Technicians who build and service gas boxes for chip-making tools need to connect plain tube to a metal gasket face seal port. They work in tight panels where welding on site is not allowed. The product is a straight adapter, with a female face seal connection at one end and a mechanical tube fitting at the other. It hangs in the line and carries dry nitrogen, argon, helium or hydrogen, or vacuum.

The port has a 9/16-18 UNF male thread. This starts 1.4 mm behind a round sealing bead of 7.85 mm crest diameter, and the port is clear for 14 mm behind the bead. Gaskets are 11.9 × 5.6 × 0.7 mm, in copper, nickel or annealed 316L of up to 150 HV. The hardest needs about 11 kN to seat, an eighth of a turn past finger tight. The tube is annealed 316L, 6.35 × 0.89 mm.

With the tube still attached, the technician must be able to inspect the adapter's sealing face and change the gasket. The made-up face seal must be open to a helium leak test from outside.

We make fittings, with lathes, mills, grinders, presses, welding and cleaning in house. Suppliers forge, cast, mould metal powder, anneal, plate and polish.

| Target | Value |
|---|---|
| Volume | 4,000 a year |
| Works cost | €25 at most |
| Tube end's outer face to sealing plane | 55 mm at most |
| Width, any way round | within a 25 mm circle |
| Mass | 70 g at most |
| Working pressure, 20 °C | 300 bar; burst at 4 times that |
| Vacuum | 1e-7 mbar |
| Bake | 150 °C |
| Nitrogen, 50 standard l/min at 3 bar absolute | under 0.02 bar loss |
| Gas bore finish | Ra 0.4 µm or better |
| Remakes | face seal 20, with new gaskets; tube end 2 |

The designer's answer:

**What the two ends must carry**

The gasket sets the load at the port: 11 kN, against only 1.5 kN of gas force at 300 bar (30 MPa on the 7.85 mm bead circle). At the tube end, gas pushes the tube out with 30 MPa × 31.7 mm² = 950 N. At four times the pressure that becomes 3.8 kN, which the grip must hold. Under vacuum and a 150 °C bake, elastomer seals and grease would give off vapour, so both ends seal metal to metal. For margin I set the fitting's own ratings at 351 bar, 1e-8 mbar and a 200 °C bake, all to be proved by test.

**Getting a captive nut onto the fitting**

The port needs a nut that turns while the sealing face stands still, and that slides back to bare it. The nut must sit between a thrust collar at one end and a tube port at the other, both wider than its hole should be.

- **One-piece fitting, nut passed over the tube end.** The nut's hole must clear an 11.1 mm thread. Against a 12.65 mm collar that leaves about 23 mm² of bearing. At 11 kN this is over 450 MPa, more than the 310 MPa yield of drawn 316 bar.
- **Split ring behind the head.** Its halves would be free to drop out whenever the nut is slid back.
- **Gland on a plain stub, plus a separate tube union.** Slid back just far enough to bare the bead, the nut takes 20.6 mm. A union with two of these tube ports and a hexagon between them takes 42.2 mm. That is 62.8 mm, over the limit, with one more joint to leak.

I therefore make a gland and a body, put the nut on between them, and butt weld them. The nut's hole can then be 9.1 mm. It bears on 48 mm² of collar, at 230 MPa.

**Baring the bead within 55 mm**

Drawn up, the nut's mouth stands 12.7 mm ahead of the bead, so it must slide back at least that far. The plain shank gives 17.3 mm before the nut meets the body's hexagon, and the bead then stands 4.6 mm clear of the mouth. The length from tube nut to bead is 49.3 mm.

**A bead that outlasts its gaskets**

The gland is strain-hardened 316L bar at 280 HV, 130 HV above the hardest gasket. Its bead has a 0.8 mm radius and stands 0.4 mm proud. Welding softens the metal near the seam, so the seam lies 14.5 mm behind the bead.

The shank is 7.9 mm outside and 4.6 mm inside. At 300 bar its hoop stress is 30 × (7.9² + 4.6²)/(7.9² − 4.6²) = 61 MPa, against 170 MPa yield for annealed weld metal.

The 4.6 mm bore matches the tube's 4.57 mm. At the specified flow, nitrogen moves at about 18 m/s. With 1.7 velocity heads for entry, exit and friction, the loss is 0.010 bar. A 3 mm bore would lose over 0.05 bar.

**The large nut**

It is drawn 316 hexagon bar, 19.05 mm across flats and 22.0 mm across corners. A 22.2 mm bar would measure 25.6 mm across corners and add about 18 g, so it would miss both the width and the mass limit.

The flange is 3.1 mm thick and shears at 11 kN/(π × 12.9 × 3.1) = 88 MPa. Two opposite 2.4 mm holes open at the gasket's edge for helium. They lie outside the seal and carry no pressure.

**Sealing and gripping the tube separately**

A single ferrule would have to be hard enough to bite the tube, and that harder nose would then mark the sealing cone more at each remake. I use two.

- **Front ferrule, 300 HV.** Its nose closes in the body's 20° cone and seals on the cone and on the tube.
- **Back ferrule, 370 HV.** Its nose is turned inward by a 30° cone in the front ferrule's heel, and it grips.

Surface hardening of stainless steel is outside our processes and would work against the cost aim. Harder drawn bar does the job.

The tube nut goes 1 1/4 turns past finger tight. On 7/16-20 UNF that is 1.59 mm. The tapers offer 1.17 + 0.91 = 2.08 mm, which leaves 0.49 mm for remakes at an estimated 0.16 mm each. A 3/8-24 thread would not do, because its root, about 8.2 mm, is smaller than the cone's 8.4 mm mouth.

I estimate the push at 13 kN. The tube nut's section over the thread is 80 mm², so it sees 163 MPa. About 3 threads engage at finger tight and 4.4 after the pull-up.

**Turning everything from bar**

All six pieces are round or hexagonal about one axis. At 4,000 a year, forging dies or powder moulds would buy nothing that drawn bar does not already give. Hexagon bar also supplies the spanner flats as drawn.

- **Gland:** bead and bore are cut in one chucking. It is never tumbled, which would dent the bead.
- **Body:** cone, socket and thread are cut in one chucking. A 9.2 mm neck lets the thread tool run out.
- **Nuts:** turned, the large one also cross drilled in a jig, tumbled, then masked and silver plated inside, about 5 µm, so the threads do not gall.
- **Ferrules:** turned with blunt lands at their noses, tumbled and passivated.

Gland and body are electropolished for the bore finish. We buy bar, plating and polishing. Gasket and tube are the user's.

**Order of assembly**

1. Clean all pieces and pass the gland's tail through the large nut from the threaded side.
2. Push the nut forward, which leaves 6.6 mm between it and the seam. Purge with argon and weld by orbital TIG without filler.
3. Dress the seam flush so that the nut slides over it. Passivate in citric acid, since nitric acid would strip the captive nut's silver. Test with helium.
4. Put the front ferrule, then the back ferrule, nose first on the body. Screw the tube nut on finger tight, cap and bag.

**Check against the brief**

| Target | Verdict |
|---|---|
| 4,000 a year | Met: about 16 a day over 250 working days, by bar turning and one weld, no dies |
| Works cost | Not costed; drawn flats, no dies and bar-hard ferrules serve it. Bar, machine time, welding, plating, polishing and testing must be added up against the €25 before release |
| Length | Met: 49.3 mm |
| Width | Met: 22.0 mm |
| Mass | Met: about 57 g, calculated |
| 300 bar, burst at 1,200 bar | To be tested; at the weld, Faupel's burst formula with 170 MPa yield and 485 MPa tensile strength gives about 1,750 bar; at the body's neck, over the socket, 310 MPa yield gives about 1,730 bar |
| Vacuum | To be tested with helium |
| Bake | To be tested for leaks afterwards; there is only stainless steel and silver to heat |
| Flow loss | Met: 0.010 bar, or 0.014 bar if the whole bore were as narrow as the swaged tube |
| Bore finish | To be measured; electropolishing aims at Ra 0.25 µm, but the weld's root is made after it |
| Face seal remakes | To be tested, with bead hardness after welding |
| Tube remakes | To be tested; two use 0.32 of the 0.49 mm left |
| Port, gasket and tube fit | Met: the nut reaches at most 12.7 mm past the port's bead, with 14 mm clear; gasket 11.9 mm in a 12.9 mm chamber; tube 6.35 mm in a 6.45 mm socket |
| Access and leak test | Met: bead 4.6 mm clear, two test holes |

**Weak spots**

- The grip is an estimated 5 kN, against the 3.8 kN needed, and pull tests must confirm it. A smaller back ferrule nose would be thinner and hold less, so that diameter is gauged.
- The back ferrule presses on the tube nut's shoulder at about 570 MPa, above the nut's yield. The shoulder will bed in, and trial make-ups must show how far. This stays open: if bedding takes too much of the 1.59 mm pull-up, the nut needs harder bar.
- The pull-up opens the cone's mouth for good, by an estimated 0.2 mm, and narrows the tube's bore to about 4.2 mm.
- If the tube nut is slackened more than half a turn before the tube goes in, the loose ferrules can cock. The bag must carry a warning, still to be written.
- A scratched bead scraps the whole welded fitting.

design.py (build123d, millimetres) builds the pieces and their assembly, and ends with product, the parts list, where each made piece names the folder of its shop programs. Its other words: bodies: what moves as one, the first standing still; joins: how the copies of a body hold; joints: a tree, each at 0 in the pose drawn; stops: copies that meet at the end of a range; followers: pushed along until they touch; order: each copy with the way it comes from, and how far; show: about six seconds of the product at work; stands: false if it is held, hung or bolted down; comes_out: pulls right out; pushed: stays until it is moved on; part_of: the larger machine; yearly: how many are made in a year; spec: the ratings, loads, sizes and flows of such a product.

FILE: design.py
"""Welded adapter: 1/4 inch female face seal to 1/4 inch twin-ferrule tube fitting."""

from math import cos, radians, sqrt, tan

from build123d import *


def slope(degrees):
    return tan(radians(degrees))


LENGTH = 49.3  # tube nut's face, finger tight, to the bead
BORE = 4.6
SHANK_D = 7.9
TUBE_FIT = 6.45  # socket and ferrules, for 1/4 inch (6.35) tube
TUBE_DEPTH = 15.2  # tube nut's face to the tube stop
HEX_BEVEL = 30  # degrees, on both nuts
EDGE = 0.2
RATED_BAR = 351

# Gland: face seal 1/4
BEAD_D, BEAD_H, BEAD_R = 7.85, 0.4, 0.8
BEAD_HALF = sqrt(BEAD_R**2 - (BEAD_R - BEAD_H) ** 2)
BORE_FLARE = 0.4  # opens toward the gasket's bore
HEAD_D, HEAD_L = 11.4, 4.8  # from the tip to the back of the thrust collar
THRUST_D, THRUST_L, THRUST_EDGE = 12.65, 2.0, 0.1
PILOT_D, PILOT_L = 8.9, 2.7  # centres the nut when it is drawn up
PILOT_LEAD, PILOT_FILLET = 0.8, 0.4
GLAND_L = 14.5  # tip to the weld, with 6.2 of plain stub for the weld head's collet

# Female nut: face seal 1/4 female
FEMALE_AF, FEMALE_L = 19.05, 20.6
FEMALE_COLLAR_D, FEMALE_COLLAR_L, FEMALE_COLLAR_R = 18.2, 2.6, 0.5
FEMALE_HOLE, FEMALE_HOLE_CHAMFER = 9.1, 0.5
FEMALE_THREAD, FEMALE_PITCH, FEMALE_THREAD_L = 14.29, 1.411, 11.0  # 9/16-18 UNF, up to the test ports
FEMALE_CORE = 12.9  # gasket chamber, at the thread's minor diameter
FEMALE_MOUTH = 14.8  # countersink
BEAD_DEPTH = 12.7  # mouth to bead with the nut drawn up
FEMALE_FLANGE = FEMALE_L - BEAD_DEPTH - HEAD_L
FLANGE_CHAMFER = 0.3  # clears the gland's fillet
PORT_D, PORT_MOUTH, PORT_Z = 2.4, 2.6, 8.2

# Body: 1/4 inch twin-ferrule port
TUBE_THREAD, TUBE_PITCH = 11.11, 1.27  # 7/16-20 UNF
BODY_AF, BODY_FACE_D, BODY_BEVEL = 12.7, 12.0, 15
BODY_HEX_Z, BODY_HEX_END = 10.7, 16.7
BODY_THREAD_END = 7.6
NECK_D, NECK_FILLET = 9.2, 0.6
SHANK_FILLET = 0.5
NOSE_D, NOSE_L = 9.5, 0.3  # plain lead at the thread's root diameter
CONE_D, CONE_ANGLE, CONE_EDGE = 8.4, 20, 0.1
SOCKET_L = 7.8

# Ferrules
FRONT_D, FRONT_L, FRONT_RIM = 9.1, 4.1, 1.3  # the rim spreads to 9.8 in the pull-up, clear of the nut's core
FRONT_TIP_D, FRONT_ANGLE = 7.3, 12  # flatter than the cone, so the nose bears and spares the mouth
CAM_D, CAM_ANGLE = 7.9, 30  # rear cone of the front ferrule
BACK_D, BACK_L, BACK_FLANGE = 8.7, 2.4, 0.8
BACK_NOSE_D, BACK_TIP_D, BACK_ANGLE = 7.7, 7.5, 20
BACK_LEAD = 0.25  # chamfer that leads the tube into the bore
DRIVE_ANGLE = 15  # back ferrule's heel and the nut's shoulder

# Tube nut
NUT_AF, NUT_L = 14.29, 12.7
NUT_COLLAR_D, NUT_COLLAR_L, NUT_COLLAR_R = 13.7, 2.5, 0.6
NUT_HOLE, NUT_HOLE_CHAMFER = 6.5, 0.1
RECESS_D, RECESS_Z = 8.9, 3.6  # centres the back ferrule; its step stands 1.2 behind the front one
NUT_CORE, NUT_THREAD_L, NUT_MOUTH = 9.9, 7.1, 11.5  # threaded for the pull-up and all remakes
PULL_UP = 450  # degrees past finger tight: 1.59 of travel, which swages the ferrules onto the tube
NUT_OFF = -1440  # degrees back, by which the nut has left its thread

# Taper ahead of each nose at finger tight: 1.17 + 0.91, for 1.59 of pull-up and 0.16 a remake
CONE_ROOM = (FRONT_TIP_D - TUBE_FIT) / 2 / slope(CONE_ANGLE)
CAM_ROOM = (BACK_TIP_D - TUBE_FIT) / 2 / slope(CAM_ANGLE)
GRIP_TRAVEL = 0.7  # of the pull-up, back ferrule into front ferrule; the rest takes the front one into the cone

# Places along the axis, from the tube nut's face; nut, ferrules and cone just touch
BODY_X = TUBE_DEPTH - SOCKET_L
FRONT_X = BODY_X + (CONE_D - FRONT_TIP_D) / 2 / slope(CONE_ANGLE) - FRONT_L
BACK_X = FRONT_X + (CAM_D - BACK_TIP_D) / 2 / slope(CAM_ANGLE) - BACK_L
WELD_X = LENGTH - GLAND_L
BODY_L = WELD_X - BODY_X
FEMALE_X = 35.7
SLIDE_FORWARD = LENGTH - HEAD_L - FEMALE_FLANGE - FEMALE_X
SLIDE_BACK = BODY_X + BODY_HEX_END - FEMALE_X
AXIS_Z = FEMALE_AF / 2
BODY_TURN = 20


def drive_z(d):
    """Depth of the tube nut's conical shoulder at the diameter d."""
    return BACK_X + (d - TUBE_FIT) / 2 * slope(DRIVE_ANGLE)


def bevel(flats, d, z, angle):
    """(diameter, z) steps from d out past a hexagon's corners; a negative angle falls."""
    beyond = flats / cos(radians(30)) + EDGE
    return [(d, z), (beyond, z + (beyond - d) / 2 * slope(angle))]


def half_section(steps):
    """Outline between the axis and a run of (diameter, z) steps."""
    return [(0, steps[0][1]), *[(d / 2, z) for d, z in steps], (0, steps[-1][1])]


def corner(sketch, d, z):
    return sketch.vertices().sort_by_distance((d / 2, z, 0))[0]


# Turned outlines as (diameter, z) steps
GLAND_SHOULDER, GLAND_FACE = GLAND_L - HEAD_L, GLAND_L - BEAD_H
GLAND_TAIL = [(SHANK_D, 0), (SHANK_D, GLAND_SHOULDER - PILOT_L - PILOT_LEAD), (PILOT_D, GLAND_SHOULDER - PILOT_L)]
GLAND_HEAD = [(PILOT_D, GLAND_SHOULDER), (THRUST_D, GLAND_SHOULDER), (THRUST_D, GLAND_SHOULDER + THRUST_L),
              (HEAD_D, GLAND_SHOULDER + THRUST_L), (HEAD_D, GLAND_FACE)]
FEMALE_INSIDE = [(FEMALE_HOLE, FEMALE_FLANGE - FLANGE_CHAMFER), (FEMALE_HOLE + 2 * FLANGE_CHAMFER, FEMALE_FLANGE),
                 (FEMALE_CORE, FEMALE_FLANGE)]
NUT_INSIDE = [(NUT_HOLE, drive_z(NUT_HOLE)), (RECESS_D, drive_z(RECESS_D)), (RECESS_D, RECESS_Z), (NUT_CORE, RECESS_Z)]
BODY_NIPPLE = [(NOSE_D, 0), (NOSE_D, NOSE_L), (TUBE_THREAD, NOSE_L + (TUBE_THREAD - NOSE_D) / 2),
               (TUBE_THREAD, BODY_THREAD_END - (TUBE_THREAD - NECK_D) / 2), (NECK_D, BODY_THREAD_END)]
CONE_LIP_D = CONE_D - 2 * CONE_EDGE * slope(CONE_ANGLE)
BODY_PORT = [(CONE_LIP_D + 2 * CONE_EDGE, 0), (CONE_LIP_D, CONE_EDGE),
             (TUBE_FIT, (CONE_D - TUBE_FIT) / 2 / slope(CONE_ANGLE)), (TUBE_FIT, SOCKET_L), (BORE, SOCKET_L)]
FRONT_FLANK_D = FRONT_TIP_D + 2 * (FRONT_L - FRONT_RIM) * slope(FRONT_ANGLE)
FRONT_OUTSIDE = [(FRONT_D, 0), (FRONT_D, FRONT_RIM - (FRONT_D - FRONT_FLANK_D) / 2), (FRONT_FLANK_D, FRONT_RIM), (FRONT_TIP_D, FRONT_L)]
BACK_OUTSIDE = [(TUBE_FIT, 0), (BACK_D, (BACK_D - TUBE_FIT) / 2 * slope(DRIVE_ANGLE)), (BACK_D, BACK_FLANGE),
                (BACK_NOSE_D, BACK_FLANGE + (BACK_D - BACK_NOSE_D) / 2),
                (BACK_NOSE_D, BACK_L - (BACK_NOSE_D - BACK_TIP_D) / 2 / slope(BACK_ANGLE)), (BACK_TIP_D, BACK_L)]


def make_gland():
    """Weld end at z = 0, bead on top."""
    with BuildPart() as gland:
        with BuildSketch(Plane.XZ) as outside:
            Polygon(*half_section(GLAND_TAIL + GLAND_HEAD), align=None)
            fillet(corner(outside, PILOT_D, GLAND_SHOULDER), PILOT_FILLET)
            chamfer(corner(outside, THRUST_D, GLAND_SHOULDER), THRUST_EDGE)
            for d, z in (THRUST_D, GLAND_SHOULDER + THRUST_L), (HEAD_D, GLAND_FACE):
                chamfer(corner(outside, d, z), EDGE)
            with Locations((BEAD_D / 2, GLAND_L - BEAD_R)):
                Circle(BEAD_R)
        revolve(axis=Axis.Z)
        with Locations((0, 0, GLAND_FACE)):
            CounterSinkHole(BORE / 2, BORE / 2 + BORE_FLARE, counter_sink_angle=90)
    return gland.part


def make_body():
    """Mouth of the cone at z = 0, weld end on top."""
    with BuildPart() as body:
        with BuildSketch():
            RegularPolygon(BODY_AF / 2, 6, major_radius=False)
        extrude(amount=BODY_L)
        with BuildSketch(Plane.XZ) as outside:  # nose, thread, neck, hexagon and shank
            Polygon(*half_section([
                *BODY_NIPPLE, (NECK_D, BODY_HEX_Z),
                *bevel(BODY_AF, BODY_FACE_D, BODY_HEX_Z, BODY_BEVEL),
                *bevel(BODY_AF, BODY_FACE_D, BODY_HEX_END, -BODY_BEVEL)[::-1],
                (SHANK_D, BODY_HEX_END), (SHANK_D, BODY_L)]), align=None)
            fillet(corner(outside, NECK_D, BODY_HEX_Z), NECK_FILLET)
            fillet(corner(outside, SHANK_D, BODY_HEX_END), SHANK_FILLET)
        revolve(axis=Axis.Z, mode=Mode.INTERSECT)
        with BuildSketch(Plane.XZ):  # cone, socket and tube stop
            Polygon(*half_section(BODY_PORT), align=None)
        revolve(axis=Axis.Z, mode=Mode.SUBTRACT)
        Hole(BORE / 2)
    return body.part


def union_nut(flats, length, collar, hole_chamfer, inside, thread):
    """Collar at z = 0, threaded mouth on top."""
    collar_d, collar_l, collar_r = collar
    thread_d, thread_l, mouth_d = thread
    hole_d, core_d = inside[0][0], inside[-1][0]
    with BuildPart() as nut:
        with BuildSketch():
            RegularPolygon(flats / 2, 6, major_radius=False)
        extrude(amount=length)
        with BuildSketch(Plane.XZ) as outside:  # collar and both bevels
            Polygon(*half_section([
                (collar_d, 0), *bevel(flats, collar_d, collar_l, HEX_BEVEL),
                *bevel(flats, flats - EDGE, length, -HEX_BEVEL)[::-1]]), align=None)
            fillet(corner(outside, collar_d, 0), collar_r)
        revolve(axis=Axis.Z, mode=Mode.INTERSECT)
        with Locations(Plane.XY.reverse()):
            CounterSinkHole(hole_d / 2, hole_d / 2 + hole_chamfer, counter_sink_angle=90)
        with BuildSketch(Plane.XZ):  # thrust shoulder and chamber
            Polygon(*half_section([*inside, (core_d, length)]), align=None)
        revolve(axis=Axis.Z, mode=Mode.SUBTRACT)
        with Locations((0, 0, length)):  # thread
            CounterSinkHole(thread_d / 2, mouth_d / 2, thread_l, counter_sink_angle=90)
    return nut.part


FEMALE_NUT = dict(flats=FEMALE_AF, length=FEMALE_L, collar=(FEMALE_COLLAR_D, FEMALE_COLLAR_L, FEMALE_COLLAR_R),
                  hole_chamfer=FEMALE_HOLE_CHAMFER, inside=FEMALE_INSIDE, thread=(FEMALE_THREAD, FEMALE_THREAD_L, FEMALE_MOUTH))
TUBE_NUT = dict(flats=NUT_AF, length=NUT_L, collar=(NUT_COLLAR_D, NUT_COLLAR_L, NUT_COLLAR_R),
                hole_chamfer=NUT_HOLE_CHAMFER, inside=NUT_INSIDE, thread=(TUBE_THREAD, NUT_THREAD_L, NUT_MOUTH))


def make_female_nut():
    with BuildPart() as nut:
        add(union_nut(**FEMALE_NUT))
        with Locations(*[Plane((0, side * FEMALE_AF / 2, PORT_Z), z_dir=(0, side, 0)) for side in (1, -1)]):
            CounterSinkHole(PORT_D / 2, PORT_MOUTH / 2, FEMALE_AF / 2, counter_sink_angle=90)
    return nut.part


def make_tube_nut():
    return union_nut(**TUBE_NUT)


def make_front_ferrule():
    """Heel at z = 0, nose on top."""
    with BuildPart() as ferrule:
        with BuildSketch(Plane.XZ):
            Polygon(*half_section(FRONT_OUTSIDE), align=None)
        revolve(axis=Axis.Z)
        with Locations(Plane.XY.reverse()):
            CounterSinkHole(TUBE_FIT / 2, CAM_D / 2, counter_sink_angle=2 * CAM_ANGLE)
    return ferrule.part


def make_back_ferrule():
    """Heel at z = 0, nose on top."""
    with BuildPart() as ferrule:
        with BuildSketch(Plane.XZ):
            Polygon(*half_section(BACK_OUTSIDE), align=None)
        revolve(axis=Axis.Z)
        with Locations(Plane.XY.reverse()):
            CounterSinkHole(TUBE_FIT / 2, TUBE_FIT / 2 + BACK_LEAD, counter_sink_angle=90)
    return ferrule.part


def on_axis(x, turn=0):
    """Lays a piece along the fitting, with a flat on top unless it is turned."""
    return Location((x, 0, AXIS_Z), (0, 90, 90 + turn))


if __name__ == "__main__":
    assembly = Compound(children=[
        on_axis(BODY_X, BODY_TURN) * make_body(),  # Body-1
        on_axis(WELD_X) * make_gland(),  # Gland-1
        on_axis(FEMALE_X) * make_female_nut(),  # Female nut-1
        on_axis(FRONT_X) * make_front_ferrule(),  # Front ferrule-1
        on_axis(BACK_X) * make_back_ferrule(),  # Back ferrule-1
        on_axis(0) * make_tube_nut(),  # Tube nut-1
    ])

AXIS = {"at": [0, 0, AXIS_Z], "axis": [1, 0, 0]}
product = {
    "name": "Welded face seal gland to tube fitting, 1/4 x 1/4 inch",
    "yearly": 4000,
    "part_of": "high-purity gas line",
    "stands": False,
    # All bar is cold drawn: yield 310 MPa or more, gland 280 HV, front ferrule 300 HV, back ferrule 370 HV; grades omit the temper
    "pieces": {
        "Body": {"folder": "body", "material": "stainless steel 316L", "finish": "stainless steel",
                 "threads": [{"male": True, "d": TUBE_THREAD, "pitch": TUBE_PITCH, "from": [0, 0, NOSE_L], "to": [0, 0, BODY_THREAD_END]}]},
        "Gland": {"folder": "gland", "material": "stainless steel 316L", "finish": "stainless steel"},
        "Female nut": {"folder": "female_nut", "material": "stainless steel 316", "finish": "stainless steel", "inside": "silver",
                       "threads": [{"male": False, "d": FEMALE_THREAD, "pitch": FEMALE_PITCH, "from": [0, 0, FEMALE_L], "to": [0, 0, FEMALE_L - FEMALE_THREAD_L]}]},
        "Front ferrule": {"folder": "front_ferrule", "material": "stainless steel 316", "finish": "stainless steel"},
        "Back ferrule": {"folder": "back_ferrule", "material": "stainless steel 316", "finish": "stainless steel"},
        "Tube nut": {"folder": "tube_nut", "material": "stainless steel 316", "finish": "stainless steel", "inside": "#d2bda5 silver",
                     "threads": [{"male": False, "d": TUBE_THREAD, "pitch": TUBE_PITCH, "from": [0, 0, NUT_L], "to": [0, 0, NUT_L - NUT_THREAD_L]}]},
    },
    "bodies": {"fitting": ["Body-1", "Gland-1"], "female nut": ["Female nut-1"], "tube nut": ["Tube nut-1"],
               "back ferrule": ["Back ferrule-1"], "front ferrule": ["Front ferrule-1"]},
    "joins": [["Gland-1", "Body-1", "weld"]],  # orbital TIG butt weld without filler, dressed flush
    "joints": [
        # In use the nut screws onto the user's male port; alone it turns and slides freely
        {"name": "couple", "type": "turn-slide", "on": "fitting", "moves": "female nut", **AXIS, "range": [SLIDE_BACK, SLIDE_FORWARD]},
        # 0 is finger tight. The turn count ends the pull-up, not a stop, and the thread locks itself
        {"name": "tighten", "type": "screw", "on": "fitting", "moves": "tube nut", **AXIS, "pitch": TUBE_PITCH, "range": [NUT_OFF, PULL_UP], "comes_out": True},
        {"name": "seal", "type": "slide", "on": "fitting", "moves": "front ferrule", **AXIS, "range": [-FRONT_L, CONE_ROOM], "comes_out": True},
        {"name": "grip", "type": "slide", "on": "front ferrule", "moves": "back ferrule", **AXIS, "range": [-BACK_L, CAM_ROOM], "comes_out": True},
    ],
    "followers": [{"joint": "seal", "between": ["Back ferrule-1", "Tube nut-1"], "pushed": True}],
    "stops": [
        {"joint": "couple.slide", "at": SLIDE_BACK, "between": ["Female nut-1", "Body-1"]},
        {"joint": "couple.slide", "at": SLIDE_FORWARD, "between": ["Female nut-1", "Gland-1"]},
    ],
    "order": [
        {"put": ["Gland-1"]},
        {"put": ["Female nut-1"], "from": [-1, 0, 0], "travel": 25},
        {"put": ["Body-1"], "from": [-1, 0, 0], "travel": 10},
        {"put": ["Front ferrule-1"], "from": [-1, 0, 0], "travel": 10},
        {"put": ["Back ferrule-1"], "from": [-1, 0, 0], "travel": 10},
        {"put": ["Tube nut-1"], "from": [-1, 0, 0], "travel": 15},
    ],
    "show": [
        {"move": {"couple.slide": SLIDE_BACK}, "seconds": 1},  # bare the bead for a new gasket
        {"move": {"couple.slide": SLIDE_FORWARD - 3 * FEMALE_PITCH}, "seconds": 0.7},
        {"move": {"couple.slide": SLIDE_FORWARD, "couple.turn": 3 * 360}, "seconds": 1.5},  # draw up the face seal
        {"move": {"tighten": -180}, "seconds": 0.8},  # slacken half a turn to take the tube
        {"move": {"tighten": 0}, "seconds": 0.8},  # finger tight
        {"move": {"tighten": PULL_UP, "grip": GRIP_TRAVEL}, "seconds": 1.2},
    ],
    "spec": {
        # With the nut drawn up, gland and nut together are a face seal 1/4 female
        "mates": [["Gland-1", "face seal 1/4 gland", [LENGTH, 0, AXIS_Z], [1, 0, 0]],
                  ["Female nut-1", "face seal 1/4 female nut"],
                  ["Body-1", "twin-ferrule port 6.35", [BODY_X, 0, AXIS_Z], [-1, 0, 0]]],
        "wetted": ["Gland-1", "Body-1", "Front ferrule-1"], "meets": ["N2", "Ar", "He", "H2"],
        "vacuum": ["Gland-1", "Body-1", "Front ferrule-1"], "mbar": 1e-8, "bake_c": 200, "bar": RATED_BAR,
        "flows": [{"of": "nitrogen", "bar": RATED_BAR, "in": [LENGTH - 1, 0, AXIS_Z], "out": [TUBE_DEPTH - 1, 0, AXIS_Z], "bore": BORE}],
        "loads": [{"in": "Body-1", "bar": RATED_BAR}, {"in": "Gland-1", "bar": RATED_BAR}],
    },
}
